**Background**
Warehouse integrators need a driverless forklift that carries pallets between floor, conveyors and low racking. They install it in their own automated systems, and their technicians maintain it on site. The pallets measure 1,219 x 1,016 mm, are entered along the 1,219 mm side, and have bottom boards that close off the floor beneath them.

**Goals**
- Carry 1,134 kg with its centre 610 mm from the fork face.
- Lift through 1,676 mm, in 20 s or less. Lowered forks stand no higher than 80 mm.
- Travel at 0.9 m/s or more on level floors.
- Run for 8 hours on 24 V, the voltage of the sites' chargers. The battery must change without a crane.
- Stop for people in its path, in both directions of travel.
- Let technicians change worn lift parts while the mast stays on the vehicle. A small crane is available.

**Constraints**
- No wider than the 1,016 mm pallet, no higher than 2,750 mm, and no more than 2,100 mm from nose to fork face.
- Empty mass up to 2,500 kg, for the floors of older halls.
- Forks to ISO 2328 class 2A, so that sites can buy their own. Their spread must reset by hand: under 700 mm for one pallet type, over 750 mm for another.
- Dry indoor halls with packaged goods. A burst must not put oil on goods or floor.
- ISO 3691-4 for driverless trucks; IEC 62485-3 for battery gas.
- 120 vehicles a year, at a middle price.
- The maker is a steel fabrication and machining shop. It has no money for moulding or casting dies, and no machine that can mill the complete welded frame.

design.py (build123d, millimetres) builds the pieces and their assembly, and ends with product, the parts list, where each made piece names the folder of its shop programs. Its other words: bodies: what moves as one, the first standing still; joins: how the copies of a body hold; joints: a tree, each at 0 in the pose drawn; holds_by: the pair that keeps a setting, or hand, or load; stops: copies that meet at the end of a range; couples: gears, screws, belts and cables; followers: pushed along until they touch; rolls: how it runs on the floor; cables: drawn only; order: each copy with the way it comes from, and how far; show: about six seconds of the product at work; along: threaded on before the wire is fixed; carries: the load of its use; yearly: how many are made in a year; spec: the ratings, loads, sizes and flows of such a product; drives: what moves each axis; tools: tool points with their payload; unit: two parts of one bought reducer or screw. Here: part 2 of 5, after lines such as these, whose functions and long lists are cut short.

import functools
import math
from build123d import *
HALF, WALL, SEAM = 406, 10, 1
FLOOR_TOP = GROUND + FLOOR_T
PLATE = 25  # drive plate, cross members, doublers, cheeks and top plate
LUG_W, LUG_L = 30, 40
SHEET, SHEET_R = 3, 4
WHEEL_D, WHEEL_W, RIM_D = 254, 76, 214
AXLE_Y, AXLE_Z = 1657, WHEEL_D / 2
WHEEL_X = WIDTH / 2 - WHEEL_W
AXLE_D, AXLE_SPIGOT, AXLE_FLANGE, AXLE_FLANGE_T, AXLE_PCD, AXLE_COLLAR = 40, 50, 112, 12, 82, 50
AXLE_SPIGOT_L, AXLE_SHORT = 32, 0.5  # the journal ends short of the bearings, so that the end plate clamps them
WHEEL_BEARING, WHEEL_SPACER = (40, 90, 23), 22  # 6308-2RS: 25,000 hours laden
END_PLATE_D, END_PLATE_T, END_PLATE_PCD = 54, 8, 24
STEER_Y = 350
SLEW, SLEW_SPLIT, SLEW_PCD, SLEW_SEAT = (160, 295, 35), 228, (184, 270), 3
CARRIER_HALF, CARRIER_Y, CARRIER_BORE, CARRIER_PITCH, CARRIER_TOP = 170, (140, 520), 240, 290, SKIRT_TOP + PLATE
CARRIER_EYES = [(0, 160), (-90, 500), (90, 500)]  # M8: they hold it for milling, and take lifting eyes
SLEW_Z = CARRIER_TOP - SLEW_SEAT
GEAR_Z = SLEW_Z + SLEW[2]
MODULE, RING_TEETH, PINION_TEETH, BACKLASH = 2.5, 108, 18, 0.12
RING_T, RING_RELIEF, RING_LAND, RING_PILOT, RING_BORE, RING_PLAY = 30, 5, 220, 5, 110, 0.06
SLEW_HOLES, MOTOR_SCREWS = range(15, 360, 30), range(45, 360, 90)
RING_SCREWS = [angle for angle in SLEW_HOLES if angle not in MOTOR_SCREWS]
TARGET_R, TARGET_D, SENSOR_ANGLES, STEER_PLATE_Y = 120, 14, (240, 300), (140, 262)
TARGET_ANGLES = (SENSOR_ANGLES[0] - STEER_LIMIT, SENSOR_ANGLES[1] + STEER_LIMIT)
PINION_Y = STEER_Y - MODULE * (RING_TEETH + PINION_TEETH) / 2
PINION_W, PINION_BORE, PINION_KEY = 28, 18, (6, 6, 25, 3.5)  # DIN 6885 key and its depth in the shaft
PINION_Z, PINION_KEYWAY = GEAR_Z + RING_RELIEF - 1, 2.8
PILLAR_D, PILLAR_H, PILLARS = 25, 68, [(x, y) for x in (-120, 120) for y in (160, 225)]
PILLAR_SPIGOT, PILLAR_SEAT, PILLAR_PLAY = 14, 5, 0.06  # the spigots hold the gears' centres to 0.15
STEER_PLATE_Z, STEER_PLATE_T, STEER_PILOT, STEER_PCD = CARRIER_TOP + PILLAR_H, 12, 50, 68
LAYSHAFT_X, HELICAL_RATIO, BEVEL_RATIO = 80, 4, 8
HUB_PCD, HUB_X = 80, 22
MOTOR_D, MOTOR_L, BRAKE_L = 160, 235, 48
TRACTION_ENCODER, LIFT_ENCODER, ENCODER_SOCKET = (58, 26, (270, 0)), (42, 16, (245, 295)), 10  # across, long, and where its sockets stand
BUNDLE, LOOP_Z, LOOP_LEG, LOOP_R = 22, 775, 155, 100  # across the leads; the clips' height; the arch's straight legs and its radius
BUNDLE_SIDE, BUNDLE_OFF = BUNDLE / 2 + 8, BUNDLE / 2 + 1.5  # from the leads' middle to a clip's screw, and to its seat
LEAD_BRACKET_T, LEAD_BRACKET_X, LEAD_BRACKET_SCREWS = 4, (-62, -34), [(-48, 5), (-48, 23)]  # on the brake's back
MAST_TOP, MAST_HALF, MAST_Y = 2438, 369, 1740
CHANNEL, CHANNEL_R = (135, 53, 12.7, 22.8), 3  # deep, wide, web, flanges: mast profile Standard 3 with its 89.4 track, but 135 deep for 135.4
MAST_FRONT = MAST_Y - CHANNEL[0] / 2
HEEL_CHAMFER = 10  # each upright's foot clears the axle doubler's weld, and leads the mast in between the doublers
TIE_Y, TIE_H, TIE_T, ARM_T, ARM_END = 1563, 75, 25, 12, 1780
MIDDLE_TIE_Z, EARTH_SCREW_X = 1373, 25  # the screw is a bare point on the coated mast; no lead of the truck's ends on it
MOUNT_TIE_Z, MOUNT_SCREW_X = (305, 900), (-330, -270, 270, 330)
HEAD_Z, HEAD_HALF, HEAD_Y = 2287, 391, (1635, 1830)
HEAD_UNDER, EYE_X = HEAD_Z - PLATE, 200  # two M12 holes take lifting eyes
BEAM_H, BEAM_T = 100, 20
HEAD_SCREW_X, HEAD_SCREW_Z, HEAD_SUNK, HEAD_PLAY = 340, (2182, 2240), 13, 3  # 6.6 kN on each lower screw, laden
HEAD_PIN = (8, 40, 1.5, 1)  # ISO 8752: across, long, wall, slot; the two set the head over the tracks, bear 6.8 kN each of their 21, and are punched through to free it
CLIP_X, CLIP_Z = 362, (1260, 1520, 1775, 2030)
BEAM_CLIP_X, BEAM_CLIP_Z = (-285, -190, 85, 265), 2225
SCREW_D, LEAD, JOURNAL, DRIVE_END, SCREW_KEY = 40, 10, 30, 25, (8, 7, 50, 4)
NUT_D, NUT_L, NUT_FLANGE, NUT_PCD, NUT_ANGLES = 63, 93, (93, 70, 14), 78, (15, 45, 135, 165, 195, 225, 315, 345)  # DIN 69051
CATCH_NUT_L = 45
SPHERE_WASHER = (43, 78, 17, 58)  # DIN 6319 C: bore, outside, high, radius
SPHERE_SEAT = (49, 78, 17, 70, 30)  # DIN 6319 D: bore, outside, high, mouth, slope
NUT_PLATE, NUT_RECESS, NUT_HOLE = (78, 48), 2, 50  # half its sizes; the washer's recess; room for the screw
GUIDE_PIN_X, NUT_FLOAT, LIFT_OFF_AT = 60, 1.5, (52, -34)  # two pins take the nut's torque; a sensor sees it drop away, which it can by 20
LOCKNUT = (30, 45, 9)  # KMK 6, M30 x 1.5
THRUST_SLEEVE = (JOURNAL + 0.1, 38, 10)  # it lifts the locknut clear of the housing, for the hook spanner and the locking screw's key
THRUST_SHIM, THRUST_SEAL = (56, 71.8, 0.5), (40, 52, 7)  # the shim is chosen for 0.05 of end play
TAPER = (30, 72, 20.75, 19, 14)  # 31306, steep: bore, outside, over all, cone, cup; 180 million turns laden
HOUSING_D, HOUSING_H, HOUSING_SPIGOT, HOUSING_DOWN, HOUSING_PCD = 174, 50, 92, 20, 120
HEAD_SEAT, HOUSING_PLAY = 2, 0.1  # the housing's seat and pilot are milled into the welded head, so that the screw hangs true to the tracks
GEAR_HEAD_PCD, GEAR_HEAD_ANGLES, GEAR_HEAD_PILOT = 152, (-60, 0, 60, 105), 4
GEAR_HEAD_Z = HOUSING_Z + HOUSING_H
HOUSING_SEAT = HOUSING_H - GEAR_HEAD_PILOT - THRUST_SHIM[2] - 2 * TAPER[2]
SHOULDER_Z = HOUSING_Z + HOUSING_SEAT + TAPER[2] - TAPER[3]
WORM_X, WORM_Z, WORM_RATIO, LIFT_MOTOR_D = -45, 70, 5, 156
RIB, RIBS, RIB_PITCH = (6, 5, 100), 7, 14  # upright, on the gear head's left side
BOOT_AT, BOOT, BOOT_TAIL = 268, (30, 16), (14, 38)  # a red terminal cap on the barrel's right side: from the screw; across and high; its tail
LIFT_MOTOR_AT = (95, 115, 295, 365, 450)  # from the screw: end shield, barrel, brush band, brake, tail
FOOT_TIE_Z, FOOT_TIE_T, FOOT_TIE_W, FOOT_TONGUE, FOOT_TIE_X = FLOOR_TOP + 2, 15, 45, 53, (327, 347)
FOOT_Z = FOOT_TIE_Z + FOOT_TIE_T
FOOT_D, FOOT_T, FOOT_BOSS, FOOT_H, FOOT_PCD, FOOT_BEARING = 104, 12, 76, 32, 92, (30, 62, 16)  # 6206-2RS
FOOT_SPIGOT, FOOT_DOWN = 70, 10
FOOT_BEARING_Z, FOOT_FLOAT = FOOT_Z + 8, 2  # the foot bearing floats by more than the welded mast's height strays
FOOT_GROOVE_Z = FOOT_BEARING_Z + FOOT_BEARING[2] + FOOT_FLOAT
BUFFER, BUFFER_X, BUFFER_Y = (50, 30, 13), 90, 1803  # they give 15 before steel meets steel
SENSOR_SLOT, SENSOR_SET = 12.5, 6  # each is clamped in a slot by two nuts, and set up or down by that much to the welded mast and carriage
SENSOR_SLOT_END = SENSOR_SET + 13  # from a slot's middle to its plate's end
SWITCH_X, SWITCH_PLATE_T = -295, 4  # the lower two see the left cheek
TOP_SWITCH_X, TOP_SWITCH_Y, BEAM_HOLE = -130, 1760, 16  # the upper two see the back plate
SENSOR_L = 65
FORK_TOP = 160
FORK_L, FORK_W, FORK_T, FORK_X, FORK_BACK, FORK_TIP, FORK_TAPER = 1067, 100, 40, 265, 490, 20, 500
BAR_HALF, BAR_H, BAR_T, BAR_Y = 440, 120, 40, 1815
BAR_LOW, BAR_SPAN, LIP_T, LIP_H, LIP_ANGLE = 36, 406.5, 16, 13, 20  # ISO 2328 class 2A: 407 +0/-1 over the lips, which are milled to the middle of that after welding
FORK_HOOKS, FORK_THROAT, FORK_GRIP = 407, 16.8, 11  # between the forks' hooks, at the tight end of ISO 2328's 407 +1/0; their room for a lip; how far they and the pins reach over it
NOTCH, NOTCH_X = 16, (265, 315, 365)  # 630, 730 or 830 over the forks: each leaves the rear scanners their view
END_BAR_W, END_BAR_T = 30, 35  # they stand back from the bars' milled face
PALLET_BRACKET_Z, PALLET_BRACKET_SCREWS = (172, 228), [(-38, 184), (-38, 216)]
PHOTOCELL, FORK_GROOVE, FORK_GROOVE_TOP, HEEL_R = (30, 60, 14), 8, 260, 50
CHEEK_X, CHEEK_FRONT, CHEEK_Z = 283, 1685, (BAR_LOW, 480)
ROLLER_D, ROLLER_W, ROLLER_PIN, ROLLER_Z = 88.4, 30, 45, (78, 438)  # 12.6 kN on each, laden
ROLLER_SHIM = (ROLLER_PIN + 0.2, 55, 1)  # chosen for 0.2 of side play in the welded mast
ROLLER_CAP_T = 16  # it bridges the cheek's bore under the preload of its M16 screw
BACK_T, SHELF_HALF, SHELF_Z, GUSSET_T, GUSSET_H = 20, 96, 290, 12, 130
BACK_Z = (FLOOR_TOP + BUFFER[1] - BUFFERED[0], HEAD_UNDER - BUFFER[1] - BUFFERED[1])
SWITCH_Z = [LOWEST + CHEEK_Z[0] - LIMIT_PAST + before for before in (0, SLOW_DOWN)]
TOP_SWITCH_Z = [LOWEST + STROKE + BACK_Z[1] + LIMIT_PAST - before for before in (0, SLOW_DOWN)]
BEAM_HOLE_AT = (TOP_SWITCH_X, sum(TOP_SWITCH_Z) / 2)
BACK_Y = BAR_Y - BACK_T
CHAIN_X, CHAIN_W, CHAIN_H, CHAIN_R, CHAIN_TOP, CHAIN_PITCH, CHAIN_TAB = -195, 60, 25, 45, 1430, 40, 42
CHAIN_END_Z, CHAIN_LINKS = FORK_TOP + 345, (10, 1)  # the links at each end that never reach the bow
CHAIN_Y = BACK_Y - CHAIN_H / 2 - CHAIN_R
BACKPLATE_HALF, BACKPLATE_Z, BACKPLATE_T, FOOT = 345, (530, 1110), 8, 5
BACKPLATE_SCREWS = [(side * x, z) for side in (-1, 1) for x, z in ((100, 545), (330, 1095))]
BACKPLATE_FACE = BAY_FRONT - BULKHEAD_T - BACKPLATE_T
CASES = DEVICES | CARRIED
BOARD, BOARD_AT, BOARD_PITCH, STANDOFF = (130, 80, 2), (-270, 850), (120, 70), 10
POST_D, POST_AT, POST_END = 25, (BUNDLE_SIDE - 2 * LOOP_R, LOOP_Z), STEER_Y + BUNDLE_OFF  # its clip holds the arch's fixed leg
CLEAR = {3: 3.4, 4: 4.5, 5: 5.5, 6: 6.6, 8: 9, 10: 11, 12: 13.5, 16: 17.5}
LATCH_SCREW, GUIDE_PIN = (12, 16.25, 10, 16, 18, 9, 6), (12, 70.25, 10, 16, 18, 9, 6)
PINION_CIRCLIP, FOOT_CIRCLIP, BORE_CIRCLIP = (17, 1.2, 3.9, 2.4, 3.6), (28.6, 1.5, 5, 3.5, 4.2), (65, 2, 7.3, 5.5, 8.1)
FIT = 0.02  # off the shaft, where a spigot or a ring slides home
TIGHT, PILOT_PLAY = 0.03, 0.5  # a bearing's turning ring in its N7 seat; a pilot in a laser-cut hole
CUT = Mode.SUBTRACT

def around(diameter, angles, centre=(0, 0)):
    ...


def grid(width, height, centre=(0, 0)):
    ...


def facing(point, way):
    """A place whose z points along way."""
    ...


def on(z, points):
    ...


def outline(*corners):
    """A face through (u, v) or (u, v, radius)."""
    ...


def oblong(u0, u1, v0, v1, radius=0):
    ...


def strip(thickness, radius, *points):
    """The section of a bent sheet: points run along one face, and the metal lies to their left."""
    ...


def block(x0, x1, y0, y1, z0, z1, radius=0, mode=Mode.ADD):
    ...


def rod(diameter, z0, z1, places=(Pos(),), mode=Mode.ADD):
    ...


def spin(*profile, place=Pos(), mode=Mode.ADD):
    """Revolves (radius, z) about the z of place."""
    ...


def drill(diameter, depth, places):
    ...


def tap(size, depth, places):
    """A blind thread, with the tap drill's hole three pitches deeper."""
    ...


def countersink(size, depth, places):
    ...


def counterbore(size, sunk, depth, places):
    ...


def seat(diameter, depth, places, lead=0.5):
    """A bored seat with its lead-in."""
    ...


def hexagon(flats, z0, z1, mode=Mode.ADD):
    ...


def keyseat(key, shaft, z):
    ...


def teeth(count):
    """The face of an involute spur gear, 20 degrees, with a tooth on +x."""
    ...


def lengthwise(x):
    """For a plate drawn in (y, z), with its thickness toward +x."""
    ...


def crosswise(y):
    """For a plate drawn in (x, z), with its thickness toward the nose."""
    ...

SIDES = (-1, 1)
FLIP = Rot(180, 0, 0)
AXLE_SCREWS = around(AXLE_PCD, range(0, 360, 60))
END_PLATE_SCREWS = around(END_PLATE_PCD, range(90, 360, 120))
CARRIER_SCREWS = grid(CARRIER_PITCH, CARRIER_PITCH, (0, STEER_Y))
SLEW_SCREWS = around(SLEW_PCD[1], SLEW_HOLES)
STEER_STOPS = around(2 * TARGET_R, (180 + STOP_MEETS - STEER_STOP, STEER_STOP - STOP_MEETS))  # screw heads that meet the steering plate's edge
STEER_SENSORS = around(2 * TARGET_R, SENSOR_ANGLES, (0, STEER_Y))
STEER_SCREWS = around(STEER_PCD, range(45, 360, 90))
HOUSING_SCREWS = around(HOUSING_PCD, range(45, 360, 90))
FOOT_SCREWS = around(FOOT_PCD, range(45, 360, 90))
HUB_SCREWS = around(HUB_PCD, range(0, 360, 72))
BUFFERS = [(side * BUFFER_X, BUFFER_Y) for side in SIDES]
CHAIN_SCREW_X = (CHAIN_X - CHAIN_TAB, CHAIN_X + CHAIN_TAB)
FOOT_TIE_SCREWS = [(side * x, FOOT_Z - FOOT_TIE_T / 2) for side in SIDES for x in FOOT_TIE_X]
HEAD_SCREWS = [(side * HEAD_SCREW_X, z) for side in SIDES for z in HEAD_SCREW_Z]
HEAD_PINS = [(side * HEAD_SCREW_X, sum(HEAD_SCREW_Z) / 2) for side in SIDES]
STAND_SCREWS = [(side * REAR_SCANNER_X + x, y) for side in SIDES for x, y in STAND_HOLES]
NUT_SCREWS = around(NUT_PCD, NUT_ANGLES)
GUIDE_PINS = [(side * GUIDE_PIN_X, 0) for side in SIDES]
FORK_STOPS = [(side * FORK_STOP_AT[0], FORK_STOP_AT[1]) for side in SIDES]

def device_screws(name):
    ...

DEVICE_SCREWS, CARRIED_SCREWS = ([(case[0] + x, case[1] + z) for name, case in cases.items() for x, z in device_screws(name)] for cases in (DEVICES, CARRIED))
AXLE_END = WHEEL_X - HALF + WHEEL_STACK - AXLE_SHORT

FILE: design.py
def stub_axle_blank(stock=0):
    spigot, journal, start, lead = (AXLE_SPIGOT - FIT + stock) / 2, (AXLE_D - FIT + stock) / 2, WHEEL_X - HALF, 1 + stock / 2
    return [(0, -AXLE_SPIGOT_L), (spigot - lead, -AXLE_SPIGOT_L), (spigot, lead - AXLE_SPIGOT_L), (spigot, 0), (AXLE_FLANGE / 2, 0),
            (AXLE_FLANGE / 2, AXLE_FLANGE_T - 1), (AXLE_FLANGE / 2 - 1, AXLE_FLANGE_T), (AXLE_COLLAR / 2, AXLE_FLANGE_T, 2), (AXLE_COLLAR / 2, start),
            (journal, start), (journal, AXLE_END - lead), (journal - lead, AXLE_END), (0, AXLE_END)]


def make_stub_axle():
    with BuildPart() as axle:
        spin(*stub_axle_blank())
        countersink(10, AXLE_FLANGE_T, on(AXLE_FLANGE_T, AXLE_SCREWS))
        tap(8, 20, on(AXLE_END, END_PLATE_SCREWS))
    return axle.part


def sleeve(bore, outside, length, edge=0.5):
    with BuildPart() as part:
        a, b = bore / 2, outside / 2
        spin((a, 0), (b - edge, 0), (b, edge), (b, length - edge), (b - edge, length), (a, length))
    return part.part


def make_wheel_spacer():
    return sleeve(AXLE_D + 0.2, AXLE_COLLAR, WHEEL_SPACER)


def make_load_wheel():
    with BuildPart() as wheel:
        rim, bore, seat_l = RIM_D / 2, (WHEEL_BEARING[1] - TIGHT) / 2, WHEEL_BEARING[2]
        spin((bore, 0), (56, 0), (60, 26, 6), (rim - 16, 26, 8), (rim - 12, 0), (rim, 0), (rim, WHEEL_W), (rim - 12, WHEEL_W), (rim - 18, 52, 10),
             (59, 52, 8), (55, WHEEL_W - 6), (bore, WHEEL_W - 6), (bore, seat_l + WHEEL_SPACER), (bore - 4, seat_l + WHEEL_SPACER), (bore - 4, seat_l), (bore, seat_l))
    return wheel.part


def make_tread():
    with BuildPart() as tread:
        spin((RIM_D / 2, 0), (WHEEL_D / 2, 0, 6), (WHEEL_D / 2, WHEEL_W, 6), (RIM_D / 2, WHEEL_W))
    return tread.part


def make_end_plate():
    with BuildPart() as plate:
        rod(END_PLATE_D, 0, END_PLATE_T)
        countersink(8, END_PLATE_T, on(END_PLATE_T, END_PLATE_SCREWS))
    return plate.part


def bearing_ring(size, inner):
    """The row of balls is a ridge on the inner ring"""
    bore, outside, width = size
    a, b, middle, ball = bore / 2, outside / 2, (bore + outside) / 4 - (outside - bore) / 10 + 0.1 * (not inner), width / 4
    track = [(middle, 0), (middle, width / 2 - ball), (middle + ball, width / 2), (middle, width / 2 + ball), (middle, width)]
    with BuildPart() as ring:
        spin(*track, *([(a, width), (a, 0)] if inner else [(b - 1, width), (b, width - 1), (b, 1), (b - 1, 0)]))
    return ring.part


def make_locknut():
    with BuildPart() as nut:
        add(sleeve(*LOCKNUT, 1))
        with PolarLocations(LOCKNUT[1] / 2, 4):
            Box(4, 5, 3 * LOCKNUT[2], mode=CUT)
    return nut.part


# ================================================================ steering
def make_drive_carrier():
    """Screwed onto the welded chassis. Its seats hold the slewing bearing and the steering drive to each other."""
    with BuildPart() as carrier:
        with BuildSketch():
            add(oblong(-CARRIER_HALF, CARRIER_HALF, *CARRIER_Y, 15))
            with Locations((0, STEER_Y)):
                Circle(CARRIER_BORE / 2, mode=CUT)
        extrude(amount=PLATE)
        drill(SLEW[1] + 0.1, SLEW_SEAT, on(PLATE, [(0, STEER_Y)]))
        drill(PILLAR_SPIGOT, PILLAR_SEAT, on(PLATE, PILLARS))
        drill(10, PLATE, on(PLATE, PILLARS + [(x, STEER_Y + y) for x, y in SLEW_SCREWS]))
        drill(CLEAR[16], PLATE, on(PLATE, CARRIER_SCREWS))
        drill(8, PLATE, on(PLATE, CARRIER_EYES))
    return carrier.part


def make_slewing_outer_ring():
    with BuildPart() as ring:
        a, b, high = SLEW_SPLIT / 2 + 0.1, SLEW[1] / 2, SLEW[2]
        spin((a, 0), (b - 1, 0), (b, 1), (b, high - 1), (b - 1, high), (a, high), (a, high / 2 + 7), (a + 7, high / 2), (a, high / 2 - 7))
        counterbore(10, 11, high, on(high, SLEW_SCREWS))
    return ring.part


def make_slewing_inner_ring():
    with BuildPart() as ring:
        a, b, high = SLEW[0] / 2, SLEW_SPLIT / 2, SLEW[2]
        spin((a + 1, 0), (b, 0), (b, high / 2 - 7), (b + 7, high / 2), (b, high / 2 + 7), (b, high), (a + 1, high), (a, high - 1), (a, 1))
        drill(CLEAR[10], high, on(high, around(SLEW_PCD[0], SLEW_HOLES)))
    return ring.part


def ring_gear_blank(r, stock=0):
    pilot, bore = (SLEW[0] - RING_PLAY + stock) / 2, (RING_BORE - stock) / 2
    return [(bore, -RING_PILOT), (pilot - 1, -RING_PILOT), (pilot, 1 - RING_PILOT), (pilot, 0), (RING_LAND / 2, 0), (RING_LAND / 2, RING_RELIEF),
            (r, RING_RELIEF), (r, RING_T), (bore + 1, RING_T), (bore, RING_T - 1)]


def make_ring_gear():
    with BuildPart() as gear:
        spin(*ring_gear_blank(RING_LAND / 2 + 20))
        counterbore(10, 11, RING_T, on(RING_T, around(SLEW_PCD[0], RING_SCREWS)))
        drill(10, RING_T, on(RING_T, around(SLEW_PCD[0], MOTOR_SCREWS) + STEER_STOPS))
        drill(TARGET_D, 8, on(RING_T, around(2 * TARGET_R, TARGET_ANGLES)))
        extrude(Pos(0, 0, RING_RELIEF) * teeth(RING_TEETH).make_holes([Wire.make_circle(RING_LAND / 2 + 19)]), RING_T - RING_RELIEF, dir=(0, 0, 1))
    return gear.part


def make_pinion():
    with BuildPart() as pinion:
        extrude(teeth(PINION_TEETH), PINION_W, dir=(0, 0, 1))
        seat(PINION_BORE, PINION_W, on(PINION_W, [(0, 0)]))
        block(0, PINION_BORE / 2 + PINION_KEYWAY, -PINION_KEY[0] / 2, PINION_KEY[0] / 2, 0, PINION_W, mode=CUT)
    return pinion.part


def make_steering_plate():
    with BuildPart() as plate:
        with BuildSketch():
            add(oblong(-140, 140, *STEER_PLATE_Y, 15))
            with Locations((0, STEER_Y)):  # room for the traction motor's flange
                Circle(108, mode=CUT)
        extrude(amount=STEER_PLATE_T)
        seat(STEER_PILOT, STEER_PLATE_T, on(STEER_PLATE_T, [(0, PINION_Y)]))
        drill(PILLAR_SPIGOT, STEER_PLATE_T, on(STEER_PLATE_T, PILLARS))
        drill(12, STEER_PLATE_T, on(STEER_PLATE_T, STEER_SENSORS))
        countersink(6, STEER_PLATE_T, [Pos(x, PINION_Y + y) * FLIP for x, y in STEER_SCREWS])
    return plate.part


def make_pillar():
    with BuildPart() as pillar:
        spigot, reach = (PILLAR_SPIGOT - PILLAR_PLAY) / 2, PILLAR_SEAT - 1
        foot = [(CLEAR[10] / 2, -reach), (spigot - 0.5, -reach), (spigot, 0.5 - reach), (spigot, 0), (PILLAR_D / 2, 0)]
        spin(*foot, *[(r, PILLAR_H - z) for r, z in foot[::-1]])
    return pillar.part


PINION_DROP = STEER_PLATE_Z + STEER_PLATE_T - PINION_Z


def make_steering_gearbox():
    with BuildPart() as case:
        pilot = (STEER_PILOT - FIT) / 2
        spin((12.6, -5), (pilot - 0.5, -5), (pilot, -4.5), (pilot, 0), (40, 0), (40, 100), (6.1, 100), (6.1, 90), (31, 90), (31, 30), (12.6, 30))
        drill(6, 14, [Pos(x, y) * FLIP for x, y in STEER_SCREWS])
    return case.part


def make_steering_output():
    with BuildPart() as shaft:
        r, end = (PINION_BORE - FIT / 2) / 2, -PINION_DROP - 3
        spin((0, end), (r - 0.5, end), (r, end + 0.5), (r, end + 1.7), (8.5, end + 1.7), (8.5, -PINION_DROP), (r, -PINION_DROP), (r, PINION_W - PINION_DROP),
             (12.5, PINION_W - PINION_DROP), (12.5, 30.1), (30, 30.1), (30, 60), (0, 60))
        keyseat(PINION_KEY, PINION_BORE, PINION_W / 2 - PINION_DROP)
    return shaft.part


def make_steering_motor():
    with BuildPart() as stator:
        spin((6.1, 100), (41, 100), (41, 250, 4), (28, 250), (28, 280, 3), (0, 280), (0, 245), (6.1, 245), (6.1, 230), (27, 230), (27, 115), (6.1, 115))
        block(38, 52, -14, 14, 215, 240, 3)  # keyed socket for the motor, and one for each of the absolute encoder's two outputs above it
        for side in SIDES:
            block(*sorted((side * 25, side * 38)), -8, 8, 256, 272, 2)
    return stator.part


def make_steering_rotor():
    with BuildPart() as rotor:
        spin((0, 60.5), (8, 60.5), (8, 89.9), (6, 89.9), (6, 115.1), (26, 115.1), (26, 229.9), (6, 229.9), (6, 244), (0, 244))
    return rotor.part


def make_key(width, height, length, _):
    with BuildPart() as key:
        with BuildSketch():
            SlotOverall(length, width)
        extrude(amount=height)
        chamfer(key.faces().sort_by(Axis.Z)[0].edges() + key.faces().sort_by(Axis.Z)[-1].edges(), 0.3)
    return key.part


def make_shaft_circlip(groove, thick, lug, back, gap):
    inner, across, hole, wide = groove / 2, gap / 2 + 2, 2, 4
    with BuildPart() as ring:
        with BuildSketch() as flat:
            with Locations((0, 0.2 * back)):
                Circle(inner + 0.8 * back)
            with Locations((-across, -0.6 * inner), (across, -0.6 * inner)):
                Rectangle(wide, inner + lug, align=(Align.CENTER, Align.MAX))
            Circle(inner + lug, mode=Mode.INTERSECT)
            Circle(inner, mode=CUT)
            Rectangle(gap, inner + 2 * lug, align=(Align.CENTER, Align.MAX), mode=CUT)
            fillet(flat.vertices(), 0.15 * back)
            down = math.sqrt((inner + lug - hole) ** 2 - across**2)
            with Locations((-across, -down), (across, -down)):
                Circle(hole / 2, mode=CUT)  # for the pliers
        extrude(amount=thick)
    return ring.part


def make_bore_circlip(groove, thick, lug, back, gap):
    outer, hole = groove / 2, 2.5
    reach, across = outer - lug + hole, gap / 2 + hole
    turn = math.asin(across / reach)
    with BuildPart() as ring:
        with BuildSketch() as flat:
            Circle(outer + back)
            with Locations((0, -0.2 * back)):
                Circle(outer - 0.8 * back, mode=CUT)
            with Locations(Rot(0, 0, math.degrees(turn)) * Pos(-gap / 4, -outer)):
                Rectangle(2 * hole + gap / 2, 2 * lug)
            mirror(about=Plane.YZ)
            Circle(outer, mode=Mode.INTERSECT)
            Rectangle(gap, 2 * outer, align=(Align.CENTER, Align.MAX), mode=CUT)
            fillet(flat.vertices(), 0.2 * back)
            with Locations(*[(side * across, -reach * math.cos(turn)) for side in SIDES]):
                Circle(hole / 2, mode=CUT)  # for the pliers
        extrude(amount=thick)
    return ring.part


def make_proximity_sensor():
    with BuildPart() as sensor:
        spin((0, 0), (5.5, 0), (6, 0.5), (6, SENSOR_L - 8), (4.5, SENSOR_L - 8), (4.5, SENSOR_L), (0, SENSOR_L))
    return sensor.part


def make_nut(size, flats, high):
    with BuildPart() as nut:
        hexagon(flats, 0, high)
        edge = 0.08 * flats * min(1, high / flats * 2)
        spin((size / 2, 0), (flats / 2, 0), (flats * 0.58, edge), (flats * 0.58, high - edge), (flats / 2, high), (size / 2, high), mode=Mode.INTERSECT)
    return nut.part


# ================================================================ traction, about the steering axis on the floor
AXLE = Pos(0, 0, AXLE_Z) * Rot(0, 90, 0)
LAYSHAFT = Pos(LAYSHAFT_X, 0)
MOTOR_Z = GEAR_Z + RING_T
BRAKE_TOP = MOTOR_Z + MOTOR_L + BRAKE_L


def make_traction_gearbox():
    with BuildPart() as case:
        pilot = (SLEW[0] - FIT) / 2
        spin((0, 283), (105, 283), (105, SLEW_Z), (pilot, SLEW_Z), (pilot, SLEW_Z + 9), (pilot - 1, SLEW_Z + 10), (0, SLEW_Z + 10))
        with BuildSketch(Plane.XY.offset(257)):
            SlotCenterPoint((LAYSHAFT_X / 2, 0), (LAYSHAFT_X, 0), 144)
        extrude(amount=26)
        block(48, 122, -48, 48, AXLE_Z, 260, 16)
        spin((0, 44), (82, 44, 8), (82, 118), (70, 118), (70, 126), (36, 126), (32, 138), (0, 138), place=AXLE)
        spin((0, 43), (25.1, 43), (25.1, 89.9), (74, 89.9), (74, 104.1), (20.1, 104.1), (20.1, 130), (0, 130), place=AXLE, mode=CUT)
        spin((0, 168), (10.1, 168), (10.1, 262.9), (65, 262.9), (65, 279.1), (10.1, 279.1), (10.1, 295), (0, 295), place=LAYSHAFT, mode=CUT)
        spin((0, 261.9), (15.6, 261.9), (15.6, SLEW_Z - 17), (20.1, SLEW_Z - 17), (20.1, SLEW_Z + 3), (17.6, SLEW_Z + 3), (17.6, GEAR_Z), (0, GEAR_Z), mode=CUT)
        drill(10, 20, on(SLEW_Z, around(SLEW_PCD[0], RING_SCREWS)))
    return case.part


def make_traction_pinion():
    with BuildPart() as pinion:
        low, high, top = SLEW_Z - 16.9, SLEW_Z + 2.9, SLEW_Z + 28
        spin((0, 262), (15, 262), (15, low), (20, low), (20, high), (17.5, high), (17.5, top), (0, top))
        seat(22, 35, on(top, [(0, 0)]))
        block(0, 13.8, -3, 3, top - 35, top, mode=CUT)
    return pinion.part


def make_layshaft():
    with BuildPart() as shaft:
        spin((0, 175), (8, 175), (9.5, 200), (10, 200), (10, 263), (64, 263), (64, 279), (10, 279), (10, 294), (0, 294), place=LAYSHAFT)
    return shaft.part


def make_traction_hub():
    with BuildPart() as hub:
        spin((0, HUB_X - 8), (24, HUB_X - 8), (25, HUB_X - 7), (25, HUB_X), (55, HUB_X), (55, 42), (25, 42), (25, 90), (72, 90), (72, 104), (20, 104), (20, 129), (0, 129))
        drill(12, 20, on(42, HUB_SCREWS))
    return hub.part


def make_drive_wheel():
    with BuildPart() as wheel:
        rim, half = RIM_D / 2, WHEEL_W / 2
        spin((25 + FIT, HUB_X - 16), (rim - 16, HUB_X - 16, 10), (rim - 12, -half), (rim, -half), (rim, half), (rim - 12, half), (rim - 14, HUB_X, 6), (25 + FIT, HUB_X))
        drill(CLEAR[12], 16, on(HUB_X, HUB_SCREWS))
    return wheel.part


def make_traction_motor():
    with BuildPart() as stator:
        r, pilot = MOTOR_D / 2, (RING_BORE - RING_PLAY) / 2
        spin((12.6, -5), (pilot - 1, -5), (pilot, -4), (pilot, 0), (105, 0), (105, 12), (r, 12), (r, MOTOR_L, 5), (12.6, MOTOR_L),
             (12.6, MOTOR_L - 25), (46, MOTOR_L - 25), (46, 25), (12.6, 25))
        with Locations(Pos(0, 0, 105) * Rot(0, 0, 11.25)):  # cooling grooves
            with PolarLocations(r, 16):
                Box(12, 12, 140, mode=CUT)
        block(-45, 45, r - 20, r + 25, 180, 228, 8)  # terminal box
        drill(CLEAR[10], 12, on(12, around(SLEW_PCD[0], MOTOR_SCREWS)))
    return stator.part


def make_traction_rotor():
    with BuildPart() as rotor:
        end = SLEW_Z - 4 - MOTOR_Z
        spin((0, end), (10, end), (11, end + 1), (11, -36), (12.5, -36), (12.5, 25.1), (45, 25.1), (45, MOTOR_L - 25.1), (12.5, MOTOR_L - 25.1),
             (12.5, MOTOR_L + 2), (48, MOTOR_L + 2), (48, MOTOR_L + 11), (10, MOTOR_L + 11), (10, MOTOR_L + 62), (0, MOTOR_L + 62))
        block(0, 13.5, -3, 3, end + 3, -39)  # its key
    return rotor.part


def make_traction_brake():
    with BuildPart() as brake:
        spin((50, 0), (64, 0), (64, 18), (62, 18), (62, 19), (64, 19), (64, BRAKE_L, 2), (10.5, BRAKE_L), (10.5, 11.1), (50, 11.1))
        block(-8, 8, 60, 74, 26, 40, 2)
        drill(5, 12, on(BRAKE_L, LEAD_BRACKET_SCREWS))
    return brake.part


def make_lead_bracket():
    """It stands on the brake and reaches over the encoder; its clip holds the leads on the steering axis, so no turn pulls at a terminal or a plug."""
    with BuildPart() as bracket:
        (left, right), back, clip, arm = LEAD_BRACKET_X, -BUNDLE_OFF - LEAD_BRACKET_T, LOOP_Z - BRAKE_TOP, 12
        section = strip(LEAD_BRACKET_T, SHEET_R, (back, clip + arm), (back, 0), (LEAD_BRACKET_SCREWS[1][1] + 9, 0))
        extrude(Plane.YZ * section, -left, both=True)
        front = outline((left, 0), (right, 0), (right, clip - arm, 15), (8, clip - arm, 5), (8, clip + arm, 5), (left, clip + arm, 15))
        extrude(Plane.XZ * front, -left, both=True, mode=Mode.INTERSECT)
        drill(CLEAR[5], LEAD_BRACKET_T, on(LEAD_BRACKET_T, LEAD_BRACKET_SCREWS))
        drill(5, LEAD_BRACKET_T, [facing((-BUNDLE_SIDE, back, clip), (0, -1, 0))])
    return bracket.part


def make_encoder(diameter, length, sockets):
    """Its keyed sockets stand out at those angles."""
    with BuildPart() as encoder:
        spin((10.2, 0), (diameter / 2, 0), (diameter / 2, length, 3), (0, length), (0, length - 4), (10.2, length - 4))
        rod(9, diameter / 2 - 2, diameter / 2 + ENCODER_SOCKET, [Rot(0, 0, angle) * Pos(0, 0, length / 2) * Rot(0, 90, 0) for angle in sockets])
    return encoder.part


# ================================================================ mast
def upright(side):
    """Channel, open toward the middle of the truck."""
    with BuildPart() as channel:
        depth, width, web, flange = CHANNEL
        block(*sorted((side * (MAST_HALF - width), side * MAST_HALF)), MAST_FRONT, MAST_FRONT + depth, FLOOR_TOP, MAST_TOP)
        block(*sorted((0, side * (MAST_HALF - web))), MAST_FRONT + flange, MAST_FRONT + depth - flange, FLOOR_TOP, MAST_TOP, CHANNEL_R, CUT)
        tap(5, 12, [crosswise(MAST_FRONT) * Pos(side * CLIP_X, z) for z in [*CLIP_Z, *(SWITCH_Z if side < 0 else ())]])
        chamfer(channel.faces().sort_by(Axis.Z)[0].edges().sort_by(Axis.X)[-(side > 0)], HEEL_CHAMFER)
        front = lambda points: [crosswise(MAST_FRONT) * Pos(x, z) for x, z in points if x * side > 0]
        tap(6, 17, front(FOOT_TIE_SCREWS))
        seat(12, flange, front(HEAD_SCREWS))
        seat(HEAD_PIN[0], flange, front(HEAD_PINS))
    return channel.part


def make_left_upright():
    return upright(-1)


def make_right_upright():
    return upright(1)


def make_top_plate():
    with BuildPart() as plate:
        with BuildSketch():
            add(oblong(-HEAD_HALF, HEAD_HALF, *HEAD_Y, 10))
            for side in SIDES:  # it slides down over the uprights
                add(oblong(*sorted((side * (MAST_HALF + HEAD_PLAY), side * (MAST_HALF - CHANNEL[1] - HEAD_PLAY))), MAST_FRONT - 1, MAST_FRONT + CHANNEL[0] + 2, 2), mode=CUT)
        extrude(amount=PLATE)
        drill(HOUSING_D + 1, HEAD_SEAT, on(PLATE, [(0, MAST_Y)]))
        seat(HOUSING_SPIGOT, PLATE - HEAD_SEAT, on(PLATE - HEAD_SEAT, [(0, MAST_Y)]))
        drill(10, PLATE, on(PLATE, BUFFERS + [(x, MAST_Y + y) for x, y in HOUSING_SCREWS]))
        drill(12, PLATE, on(PLATE, [(side * EYE_X, MAST_Y) for side in SIDES]))
    return plate.part


def sensor_slots(points, thick):
    with BuildSketch() as slots:
        with Locations(*points):
            SlotCenterToCenter(2 * SENSOR_SET, SENSOR_SLOT, rotation=90)
    extrude(slots.sketch, thick, mode=CUT)


def make_sensor_lug():
    with BuildPart() as lug:
        half, low = LUG_W / 2, TOP_SWITCH_Z[1] - SENSOR_SLOT_END
        extrude(outline((-half, low, 8), (half, low, 8), (half, HEAD_UNDER), (-half, HEAD_UNDER)), WALL)
        sensor_slots([(0, z) for z in TOP_SWITCH_Z], WALL)
    return lug.part


def make_top_beam():
    with BuildPart() as beam:
        block(-MAST_HALF + 10, MAST_HALF - 10, HEAD_UNDER - BEAM_H, HEAD_UNDER, 0, BEAM_T)
        tap(5, 12, on(BEAM_T, [(x, BEAM_CLIP_Z) for x in BEAM_CLIP_X]))
        drill(BEAM_HOLE, BEAM_T, on(BEAM_T, [BEAM_HOLE_AT]))
        counterbore(12, HEAD_SUNK, BEAM_T, on(BEAM_T, HEAD_SCREWS))
        seat(HEAD_PIN[0], BEAM_T, on(BEAM_T, HEAD_PINS))
    return beam.part


def make_head_pin():
    """Drawn as fitted, with its slot in the line of the load."""
    with BuildPart() as pin:
        d, length, wall, slot = HEAD_PIN
        bore, tip = d / 2 - wall, (d - wall) / 2
        spin((bore, -length), (tip, -length), (d / 2, 2 - length), (d / 2, -2), (tip, 0), (bore, 0))
        block(-slot / 2, slot / 2, -d, 0, -length, 0, mode=CUT)
    return pin.part


def tie(size, holes):
    with BuildPart() as bar:
        block(-MAST_HALF - ARM_T, MAST_HALF + ARM_T, -TIE_H / 2, TIE_H / 2, 0, TIE_T)
        drill(size, TIE_T, on(TIE_T, [(x, 0) for x in holes]))
    return bar.part


def make_middle_tie():
    return tie(6, [EARTH_SCREW_X])

def make_mounting_tie():
    return tie(16, MOUNT_SCREW_X)


def make_tie_arm():
    with BuildPart() as arm:
        block(TIE_Y + TIE_T, ARM_END, -TIE_H / 2, TIE_H / 2, 0, ARM_T)
    return arm.part


def make_chain_post():
    with BuildPart() as post:
        end = CHAIN_Y - CHAIN_R - CHAIN_H / 2
        block(CHAIN_X - 55, CHAIN_X + 55, TIE_Y + TIE_T, end, -PLATE / 2, PLATE / 2)
        tap(6, 14, [facing((x, end, 0), (0, 1, 0)) for x in CHAIN_SCREW_X])
    return post.part


def make_switch_plate():
    with BuildPart() as plate:
        block(-MAST_HALF, SWITCH_X + 15, SWITCH_Z[0] - SENSOR_SLOT_END, SWITCH_Z[1] + SENSOR_SLOT_END, 0, SWITCH_PLATE_T, 5)
        sensor_slots([(SWITCH_X, z) for z in SWITCH_Z], SWITCH_PLATE_T)
        drill(CLEAR[5], SWITCH_PLATE_T, on(SWITCH_PLATE_T, [(-CLIP_X, z) for z in SWITCH_Z]))
    return plate.part


def make_foot_tie():
    """Screwed across the uprights, so that the mast holds both of the screw's bearings."""
    with BuildPart() as plate:
        front, half = MAST_FRONT - FOOT_TIE_W, FOOT_TIE_X[1] + 10
        right = [(half, front), (half, MAST_FRONT), (FOOT_TONGUE, MAST_FRONT, 10), (FOOT_TONGUE, MAST_Y + FOOT_TONGUE, 20)]
        extrude(outline(*right, *[(-c[0], *c[1:]) for c in right[::-1]]), FOOT_TIE_T)
        drill(FOOT_SPIGOT, FOOT_TIE_T, on(FOOT_TIE_T, [(0, MAST_Y)]))
        drill(6, FOOT_TIE_T, on(FOOT_TIE_T, [(x, MAST_Y + y) for x, y in FOOT_SCREWS]))
        drill(CLEAR[6], FOOT_TIE_W, [crosswise(front) * Pos(x, z - FOOT_TIE_Z) for x, z in FOOT_TIE_SCREWS])
        drill(5, FOOT_TIE_T, on(FOOT_TIE_T, STAND_SCREWS))
    return plate.part


def make_thrust_housing():
    with BuildPart() as housing:
        spigot, r, bore, seal = (HOUSING_SPIGOT - HOUSING_PLAY) / 2, HOUSING_D / 2, TAPER[1] / 2, THRUST_SEAL[1] / 2
        spin((seal + 0.5, -HOUSING_DOWN), (spigot - 1, -HOUSING_DOWN), (spigot, 1 - HOUSING_DOWN), (spigot, 0), (r, 0), (r, HOUSING_H - 1), (r - 1, HOUSING_H),
             (bore + 1, HOUSING_H), (bore, HOUSING_H - 1), (bore, HOUSING_SEAT), (seal, HOUSING_SEAT), (seal, 0.5 - HOUSING_DOWN))
        counterbore(10, 23, HOUSING_H, on(HOUSING_H, HOUSING_SCREWS))
        tap(8, 18, on(HOUSING_H, around(GEAR_HEAD_PCD, GEAR_HEAD_ANGLES)))
    return housing.part


def make_thrust_sleeve():
    return sleeve(*THRUST_SLEEVE)


def make_thrust_seal():
    with BuildPart() as seal:
        lip, r, high = THRUST_SEAL[0] / 2, THRUST_SEAL[1] / 2 + 0.1, THRUST_SEAL[2]
        spin((lip + 1, 0), (r, 0), (r, high - 1), (r - 0.5, high), (r - 1.5, high), (r - 1.5, 1.5), (lip + 2.5, 1.5), (lip + 2.5, high - 1), (lip + 1, high - 1), (lip, high - 2))
    return seal.part


def make_foot_housing():
    with BuildPart() as housing:
        bore, floor, groove = (FOOT_BEARING[1] + FIT) / 2, FOOT_BEARING_Z - FOOT_FLOAT - FOOT_Z, FOOT_GROOVE_Z - FOOT_Z
        spigot = (FOOT_SPIGOT - PILOT_PLAY) / 2
        spin((26, -FOOT_DOWN), (spigot - 1, -FOOT_DOWN), (spigot, 1 - FOOT_DOWN), (spigot, 0), (FOOT_D / 2, 0), (FOOT_D / 2, FOOT_T - 1), (FOOT_D / 2 - 1, FOOT_T),
             (FOOT_BOSS / 2, FOOT_T, 2), (FOOT_BOSS / 2, FOOT_H - 1), (FOOT_BOSS / 2 - 1, FOOT_H), (bore + 1, FOOT_H), (bore, FOOT_H - 1), (bore, floor), (26, floor))
        rod(BORE_CIRCLIP[0], groove, groove + BORE_CIRCLIP[1] + 0.15, mode=CUT)
        drill(CLEAR[6], FOOT_T, on(FOOT_T, FOOT_SCREWS))
    return housing.part


def make_taper_cup():
    with BuildPart() as cup:
        spin((26.5, 0), (TAPER[1] / 2, 0, 1), (TAPER[1] / 2, TAPER[4]), (33.5, TAPER[4]))
    return cup.part


def make_taper_cone():
    with BuildPart() as cone:
        bore, over, low = TAPER[0] / 2, TAPER[2], TAPER[2] - TAPER[3]
        spin((bore, low), (21, low), (21, 4), (28.4, 4), (33.4, TAPER[4]), (26, TAPER[4] + 4), (26, over), (bore, over, 1))
    return cone.part


LOCKNUT_Z = SHOULDER_Z + 2 * TAPER[3] + THRUST_SLEEVE[2]
FOOT_SHOULDER_Z = FOOT_BEARING_Z + FOOT_BEARING[2]
SCREW_KEY_Z = GEAR_HEAD_Z + WORM_Z


def make_ball_screw():
    with BuildPart() as screw:
        r, j, e, low, top = SCREW_D / 2, JOURNAL / 2, DRIVE_END / 2, FOOT_BEARING_Z, GEAR_HEAD_Z + 112
        track = [(r - deep, z + up) for z in range(FOOT_SHOULDER_Z + 2 * LEAD, HEAD_UNDER - LEAD, LEAD) for deep, up in ((0, -3), (2.5, 0), (0, 3))]  # the ball track as rings
        foot = (JOURNAL + FIT / 2) / 2  # k5, tight in its bearing
        spin((0, low - 5), (j - 0.5, low - 5), (j, low - 4.5), (j, low - 1.6), (14.3, low - 1.6), (14.3, low), (foot, low), (foot, FOOT_SHOULDER_Z),
             (r - 2, FOOT_SHOULDER_Z), (r, FOOT_SHOULDER_Z + 2), *track, (r, SHOULDER_Z - 2), (r - 2, SHOULDER_Z), (j, SHOULDER_Z), (j, LOCKNUT_Z + 11),
             (j - 1, LOCKNUT_Z + 12), (e, LOCKNUT_Z + 12), (e, top - 1), (e - 1, top), (0, top))
        keyseat(SCREW_KEY, DRIVE_END, SCREW_KEY_Z)
    return screw.part


def make_ball_nut():
    """It hangs from its flange's top face."""
    with BuildPart() as nut:
        flange, flats, thick = NUT_FLANGE
        r, bore = (NUT_D - FIT) / 2, SCREW_D / 2 + 0.1
        spin((bore, 0), (flange / 2, 0), (flange / 2, -thick), (r, -thick), (r, 1 - NUT_L), (r - 1, -NUT_L), (bore, -NUT_L))
        block(-flange, flange, -flats / 2, flats / 2, -NUT_L, 0, mode=Mode.INTERSECT)
        drill(CLEAR[8], thick, on(0, NUT_SCREWS))
    return nut.part


def make_nut_plate():
    with BuildPart() as plate:
        block(-NUT_PLATE[0], NUT_PLATE[0], -NUT_PLATE[1], NUT_PLATE[1], 0, PLATE, 8)
        drill(NUT_HOLE, PLATE, on(PLATE, [(0, 0)]))
        drill(SPHERE_WASHER[1] + 0.2, NUT_RECESS, on(PLATE, [(0, 0)]))
        drill(GUIDE_PIN[2], PLATE, on(PLATE, GUIDE_PINS))
        tap(8, 14, [at * FLIP for at in on(0, NUT_SCREWS)])
    return plate.part


SPHERE_Z = SPHERE_WASHER[2] - math.sqrt(SPHERE_WASHER[3] ** 2 - SPHERE_WASHER[0] ** 2 / 4)  # the sphere's centre, from the washer's flat face
SEAT_SLOPE = math.radians(SPHERE_SEAT[4])
SEAT_Z = SPHERE_Z + SPHERE_WASHER[3] / math.cos(SEAT_SLOPE) - SPHERE_SEAT[3] / 2 * math.tan(SEAT_SLOPE)  # the seat's mouth, where its cone lies on the sphere
NUT_GAP = SEAT_Z + SPHERE_SEAT[2] - NUT_RECESS  # between the nut plate and the shelf
LIFT_OFF = GUIDE_PIN[1] - NUT_GAP - PLATE


def make_sphere_washer():
    with BuildPart() as washer:
        bore, outside, high, radius = SPHERE_WASHER
        add(make_washer(bore, outside, high + 1))
        with Locations((0, 0, SPHERE_Z)):
            Sphere(radius, mode=Mode.INTERSECT)
    return washer.part


def make_sphere_seat():
    with BuildPart() as ring:
        bore, outside, high, mouth, _ = SPHERE_SEAT
        spin((mouth / 2, 0), (outside / 2, 0), (outside / 2, high), (bore / 2, high), (bore / 2, (mouth - bore) / 2 * math.tan(SEAT_SLOPE)))
    return ring.part


def make_catch_nut():
    return sleeve(SCREW_D + 0.4, 58, CATCH_NUT_L, 1)


def make_buffer():
    with BuildPart() as buffer:
        spin((0, -BUFFER[2]), (5, -BUFFER[2]), (5, 0), (BUFFER[0] / 2, 0), (BUFFER[0] / 2, BUFFER[1], 2), (0, BUFFER[1]))
    return buffer.part


# the lift's gear motor, about the screw on top of the thrust housing; z of WORM runs toward the nose
WORM = Pos(WORM_X, 0, WORM_Z) * Rot(90, 0, 0)


def make_gear_head():
    with BuildPart() as case:
        block(-82, 55, -58, 58, 14, 130, 10)
        with Locations(*[(-82 - RIB[0] / 2, (k - RIBS // 2) * RIB_PITCH, WORM_Z) for k in range(RIBS)]):
            Box(*RIB)
        pilot = (TAPER[1] - FIT) / 2
        spin((0, -GEAR_HEAD_PILOT), (pilot - 0.5, -GEAR_HEAD_PILOT), (pilot, 0.5 - GEAR_HEAD_PILOT), (pilot, 0), (HOUSING_D / 2, 0), (HOUSING_D / 2, 10),
             (50, 10), (50, 14), (0, 14))
        spin((0, 130), (44, 130), (42, 136), (0, 136))
        spin((0, -64), (28, -64), (28, 50), (44, 50), (44, LIFT_MOTOR_AT[0] - 12), (58, LIFT_MOTOR_AT[0] - 12), (58, LIFT_MOTOR_AT[0]), (0, LIFT_MOTOR_AT[0]), place=WORM)
        spin((0, -5), (26, -5), (26, 17), (20.1, 17), (20.1, 54.9), (34, 54.9), (34, 85.1), (20.1, 85.1), (20.1, 126), (0, 126), mode=CUT)
        rod(24.2, -52, LIFT_MOTOR_AT[0], [WORM], CUT)
        drill(CLEAR[8], 10, on(10, around(GEAR_HEAD_PCD, GEAR_HEAD_ANGLES)))
    return case.part


def make_worm_wheel():
    with BuildPart() as wheel:
        bore = DRIVE_END / 2
        spin((bore + 1, 18), (20, 18), (20, 55), (32.5, 55), (32.5, 85), (20, 85), (20, 122), (bore, 122), (bore, 19))
        block(0, bore + 3.3, -SCREW_KEY[0] / 2, SCREW_KEY[0] / 2, 18, 122, mode=CUT)
    return wheel.part


def make_lift_rotor():
    with BuildPart() as rotor:
        _, barrel, band, brake, tail = LIFT_MOTOR_AT
        spin((0, -50), (12, -50), (12, barrel + 0.1), (48, barrel + 0.1), (48, band - 0.1), (30, band - 0.1), (30, brake - 15.1), (12, brake - 15.1), (12, brake + 12),
             (52, brake + 12), (52, brake + 21), (10, brake + 21), (10, tail + 8), (0, tail + 8))
    return rotor.part


def make_lift_end_shield():
    with BuildPart() as shield:
        start, end = LIFT_MOTOR_AT[:2]
        spin((12.1, start), (LIFT_MOTOR_D / 2 + 2, start, 6), (LIFT_MOTOR_D / 2 + 2, end), (12.1, end))
    return shield.part


def make_lift_motor():
    with BuildPart() as barrel:
        spin((49, LIFT_MOTOR_AT[1]), (LIFT_MOTOR_D / 2, LIFT_MOTOR_AT[1]), (LIFT_MOTOR_D / 2, LIFT_MOTOR_AT[2]), (49, LIFT_MOTOR_AT[2]))
    return barrel.part


def make_terminal_cap():
    with BuildPart() as cap:
        (across, high), (wide, long), r = BOOT, BOOT_TAIL, LIFT_MOTOR_D / 2
        side = Plane(origin=(r, 0, BOOT_AT), x_dir=(0, 1, 0), z_dir=(1, 0, 0)).location
        spin((0, -5), (across / 2, -5), (across / 2, high, 6), (0, high), place=side)
        extrude(side * Pos(0, 0, -12) * oblong(-long, 0, -wide / 2, wide / 2, 5), 12 + high / 3, dir=(1, 0, 0))
        rod(LIFT_MOTOR_D, *LIFT_MOTOR_AT[1:3], mode=CUT)
    return cap.part


def make_lift_brush_band():
    with BuildPart() as band:
        start, end, r = *LIFT_MOTOR_AT[2:4], LIFT_MOTOR_D / 2 + 4
        spin((60, start), (r, start, 2), (r, end, 4), (12.1, end), (12.1, end - 15), (60, end - 15))
        rod(18, r - 5, r + 14, [Pos(x, 0, (start + end) / 2) * Rot(90, 0, 0) for x in (-22, 22)])  # terminal posts
        rod(26, r - 5, r + 5, [Pos(0, 0, (start + end) / 2) * Rot(0, way * 90, 0) for way in (-1, 1)])  # brush caps
    return band.part


def make_lift_brake():
    with BuildPart() as brake:
        start, end, r = *LIFT_MOTOR_AT[3:], LIFT_MOTOR_D / 2 - 2
        spin((54, start), (r, start), (r, end - 24), (r - 3, end - 24), (r - 3, end - 21), (r, end - 21), (r, end, 4), (10.2, end), (10.2, start + 21.1), (54, start + 21.1))
        drill(11, 5, on(end, around(118, range(30, 360, 60))))
        block(-8, 8, -r - 10, 2 - r, end - 48, end - 32, 2)  # keyed socket
    return brake.part


def make_p_clip(bore):
    """Screwed down at the origin; the cable runs along x, beside the screw on -y."""
    with BuildPart() as clip:
        with BuildSketch(Plane.YZ):
            with Locations((-bore / 2 - 8, bore / 2 + 1.5)):
                Circle(bore / 2 + 1.5)
            add(oblong(-bore / 2 - 8, 6, 0, 2))
            with Locations((-bore / 2 - 8, bore / 2 + 1.5)):
                Circle(bore / 2, mode=CUT)
        extrude(amount=6, both=True)
        drill(5.3, 2, on(2, [(0, 0)]))
    return clip.part


def make_chain_run(links):
    """The links that stay straight at every lift, rising from an end bracket on -y."""
    with BuildPart() as chain:
        half, pivots = CHAIN_H / 2, [CHAIN_PITCH * (k + 0.5) for k in range(links)]
        with BuildSketch() as band:
            add(oblong(-half, half, -12, links * CHAIN_PITCH + 12))
            with Locations(*[(0, z) for z in pivots]):
                Circle(4, mode=CUT)
        with BuildSketch() as bars:
            with Locations(*[(way * (half - 2), z + CHAIN_PITCH / 2) for z in pivots for way in (-1, 1)]):
                Rectangle(3, 18)
        for x in (-CHAIN_W / 2, CHAIN_W / 2 - 6):
            extrude(lengthwise(x) * band.sketch, 6, dir=(1, 0, 0))
        extrude(lengthwise(1 - CHAIN_W / 2) * bars.sketch, CHAIN_W - 2, dir=(1, 0, 0))
        block(-CHAIN_TAB - 9, CHAIN_TAB + 9, -half, 4 - half, -12, 12)
        drill(CLEAR[6], 4, [facing((side * CHAIN_TAB, -half, 0), (0, -1, 0)) for side in SIDES])
    return chain.part


# ================================================================ carriage and forks, with z = 0 on the forks' top face
LIP_FOOT = LIP_T + LIP_H * math.tan(math.radians(LIP_ANGLE))
BAR_SECTION = [(0, -BAR_H), (BAR_T, -BAR_H), (BAR_T, 0), (BAR_T - LIP_T, 0), (BAR_T - LIP_FOOT, -LIP_H), (0, -LIP_H)]


def make_carriage_bar():
    with BuildPart() as bar:
        extrude(Plane.YZ * outline(*BAR_SECTION), BAR_HALF, both=True)
        for x in (side * x for side in SIDES for x in NOTCH_X):
            block(x - NOTCH / 2, x + NOTCH / 2, 0, BAR_T, -LIP_H, 0, mode=CUT)
        tap(10, 22, on(-LIP_H, FORK_STOPS))
    return bar.part


def make_end_bar():
    with BuildPart() as bar:
        block(-END_BAR_W / 2, END_BAR_W / 2, 0, END_BAR_T, BAR_LOW + BAR_H, BAR_LOW + BAR_SPAN - BAR_H)
    return bar.part


def make_cheek():
    with BuildPart() as cheek:
        front, back = CHEEK_FRONT - MAST_Y, BAR_Y - MAST_Y
        middle = sum(CHEEK_Z) / 2
        half = CHEEK_Z[1] - middle
        block(front, back, -half, half, 0, PLATE, 5)
        seat(ROLLER_PIN, PLATE, on(PLATE, [(0, z - middle) for z in ROLLER_Z]))
    return cheek.part


def make_back_plate():
    with BuildPart() as plate:
        with BuildSketch():
            add(oblong(-CHEEK_X, CHEEK_X, *BACK_Z))
            for side in SIDES:
                add(oblong(*sorted((side * (SHELF_HALF + 35), side * (CHEEK_X - 35))), BAR_LOW + BAR_H + 10, BAR_LOW + BAR_SPAN - BAR_H - 10, 20), mode=CUT)
        extrude(amount=BACK_T)
        drill(6, BACK_T, on(BACK_T, [(x, CHAIN_END_Z - FORK_TOP) for x in CHAIN_SCREW_X]))
        drill(5, BACK_T, on(BACK_T, CARRIED_SCREWS + PALLET_BRACKET_SCREWS))
    return plate.part


def make_nut_shelf():
    with BuildPart() as shelf:
        front, back = CHEEK_FRONT - MAST_Y, BACK_Y - MAST_Y
        extrude(outline((-SHELF_HALF, front, 10), (SHELF_HALF, front, 10), (SHELF_HALF, back), (-SHELF_HALF, back)), PLATE)
        drill(NUT_HOLE, PLATE, on(PLATE, [(0, 0)]))
        drill(GUIDE_PIN[0] + 2 * NUT_FLOAT, PLATE, on(PLATE, GUIDE_PINS))
        drill(12, PLATE, on(PLATE, [LIFT_OFF_AT]))
    return shelf.part


def make_gusset():
    with BuildPart() as gusset:
        reach = BACK_Y - CHEEK_FRONT - 15
        extrude(outline((-reach, 0), (0, 0), (0, GUSSET_H), (-20, GUSSET_H), (-reach, 20)), GUSSET_T)
    return gusset.part


ROLLER_OUT = MAST_HALF - CHANNEL[2] - CHEEK_X - PLATE  # from the cheek to the channel's web


def make_roller_pin():
    with BuildPart() as pin:
        r, ring = (ROLLER_PIN - FIT) / 2, ROLLER_OUT - 6 - ROLLER_W
        spin((8, 1 - PLATE), (r - 1, 1 - PLATE), (r, 2 - PLATE), (r, ROLLER_SHIM[2]), (32, ROLLER_SHIM[2]), (32, ring - 0.1), (29, ring - 0.1), (29, ring + ROLLER_W + 0.1),
             (32, ring + ROLLER_W + 0.1), (32, ring + ROLLER_W + 2.5), (0, ring + ROLLER_W + 2.5), (0, 8), (8, 8))
        rod(26, -8, 8, [Pos(0, 0, ROLLER_OUT - 13.2) * Rot(0, 90, 0)])  # side roller
    return pin.part


def make_roller():
    with BuildPart() as roller:
        ring = ROLLER_OUT - 6 - ROLLER_W
        spin((29.05, ring), (ROLLER_D / 2, ring, 3), (ROLLER_D / 2, ring + ROLLER_W, 3), (29.05, ring + ROLLER_W))
    return roller.part


def make_roller_cap():
    return sleeve(CLEAR[16], ROLLER_PIN + 15, ROLLER_CAP_T, 1)


FORK_END = FORK_T + FORK_L


def make_fork():
    """y = 0 is the carriage's face."""
    with BuildPart() as fork:
        top = BAR_LOW + BAR_SPAN
        side = outline((0, FORK_BACK), (0, -FORK_T, HEEL_R), (FORK_END - FORK_TAPER, -FORK_T), (FORK_END, -FORK_TIP), (FORK_END, 0, 3),
                       (FORK_T, 0, 18), (FORK_T, FORK_BACK, 10))
        extrude(Plane.YZ * side, FORK_W / 2, both=True)
        plan = outline((-FORK_W / 2, -50), (FORK_W / 2, -50), (FORK_W / 2, FORK_END, 25), (-FORK_W / 2, FORK_END, 25))
        extrude(Pos(0, 0, -FORK_T) * plan, FORK_BACK + FORK_T, mode=Mode.INTERSECT)
        # the sensor's lead is potted in a groove down the shank's back, under the lower hook, round the heel and along the blade
        groove = strip(FORK_GROOVE + 2, HEEL_R - FORK_GROOVE - 1, (-1, FORK_GROOVE_TOP), (-1, -FORK_T - 1), (FORK_END - PHOTOCELL[1], -FORK_T - 1))
        extrude(Plane.YZ * groove, FORK_GROOVE / 2, both=True, mode=CUT)
        for root, tip, back in ((top, top - FORK_GRIP, FORK_BACK - 10), (top - FORK_HOOKS, BAR_LOW + FORK_GRIP, BAR_LOW - 22)):
            flank = FORK_THROAT + abs(tip - root) * math.tan(math.radians(LIP_ANGLE))
            hook = outline((1, root), (-FORK_THROAT, root), (-flank, tip), (3 - BAR_T, tip), (3 - BAR_T, back, 10), (1, back))
            extrude(Plane.YZ * hook, FORK_W / 2 - 10, both=True)
        drill(15, FORK_BACK - 10 - top + LIP_H, on(FORK_BACK - 10, [(0, -LIP_T / 2 - 2)]))
        block(-PHOTOCELL[0] / 2, PHOTOCELL[0] / 2, FORK_END - PHOTOCELL[1], FORK_END, -FORK_T, -4, mode=CUT)
        rise = outline((FORK_END - FORK_TAPER, -FORK_T), (FORK_END, -FORK_T), (FORK_END, -4), (FORK_END - 120, -4), (FORK_END - FORK_TAPER, FORK_GROOVE + 1 - FORK_T))
        extrude(Plane.YZ * rise, FORK_GROOVE / 2, both=True, mode=CUT)
        countersink(3, 4, on(0, [(way * 9, FORK_END - 35) for way in (-1, 1)]))
    return fork.part


def make_fork_pin():
    with BuildPart() as pin:
        length = FORK_BACK - 10 - BAR_LOW - BAR_SPAN + FORK_GRIP
        spin((0, -length), (6.5, -length), (7.45, 1 - length), (7.45, 0), (9.5, 0), (9.5, 5), (5, 8), (5, 18), (9.5, 20), (9.5, 26, 3), (0, 26))
    return pin.part


def make_photocell():
    with BuildPart() as cell:
        width, length, high = PHOTOCELL
        block(-width / 2 + 0.3, width / 2 - 0.3, -length + 0.3, -2, -4 - high, -4, 2)
        drill(8, 1, [facing((x, -2, -4 - high / 2), (0, 1, 0)) for x in (-6, 6)])
        drill(3, 10, on(-4, [(way * 9, -35) for way in (-1, 1)]))
    return cell.part


# ================================================================ electrics
def make_backplate():
    with BuildPart() as plate:
        block(-BACKPLATE_HALF, BACKPLATE_HALF, *BACKPLATE_Z, 0, BACKPLATE_T, 8)
        drill(CLEAR[8], BACKPLATE_T, on(BACKPLATE_T, BACKPLATE_SCREWS))
        drill(5, BACKPLATE_T, on(BACKPLATE_T, DEVICE_SCREWS))
        drill(3, BACKPLATE_T, on(BACKPLATE_T, grid(*BOARD_PITCH, BOARD_AT)))
        countersink(8, BACKPLATE_T, [Pos(*POST_AT) * FLIP])
    return plate.part


def make_cable_post():
    with BuildPart() as post:
        length = BACKPLATE_FACE - POST_END
        rod(POST_D, 0, length)
        tap(8, 16, [FLIP])
        tap(5, 12, on(length, [(0, 0)]))
    return post.part


def make_device(name, studs=(), sockets=(), fins=0):
    """A case on a foot plate: power studs and keyed sockets stand on its front."""
    width, height, depth = CASES[name][2:5]
    with BuildPart() as device:
        block(-width / 2, width / 2, -height / 2, height / 2, 0, FOOT, 4)
        block(14 - width / 2, width / 2 - 14, -height / 2, height / 2, FOOT, depth, 5)
        drill(CLEAR[5], FOOT, on(FOOT, device_screws(name)))
        if studs:
            rod(16, 0, 4, on(depth, studs))
            rod(8, 4, 14, on(depth, studs))
        for x, y in sockets:
            block(x - 11, x + 11, y - 6, y + 6, depth, depth + 8, 2)
        if fins:
            with Locations((0, height / 2 - 35, depth)):
                with GridLocations(12, 0, fins, 1):
                    Box(6, 70, 20, mode=CUT)
    return device.part


def row(count, pitch, y):
    return [((k - (count - 1) / 2) * pitch, y) for k in range(count)]


# studs, sockets, fins
FRONTS = {"Traction controller": (row(2, 60, 45) + row(3, 40, 0), row(4, 34, -45), 0), "Steering controller": (row(2, 50, 32), row(3, 32, -35) + row(2, 32, -5), 0),
          "Lift controller": (row(2, 60, 45) + row(2, 60, 0), row(3, 40, -45), 0), "Fuse holder": ([(0, 35), (0, -35)], [], 0), "Branch fuses": (row(5, 30, 0), [], 0),
          **{name: (row(2, 44, 22), row(1, 0, -28), 0) for name in ("Contactor", "Second contactor")},
          "Converter": (row(2, 50, 25), row(1, 0, -28), 0), "Horn": ([], row(1, 0, -15), 0), "Computer": ([], row(6, 30, -42), 14),
          "Safety controller": ([], row(6, 28, 36) + row(6, 28, 12) + row(6, 28, -12) + row(5, 28, -36), 0), "IO module": ([], row(2, 26, 32) + row(3, 26, -32), 0),
          "Distributor": ([], row(5, 24, 0), 0)}
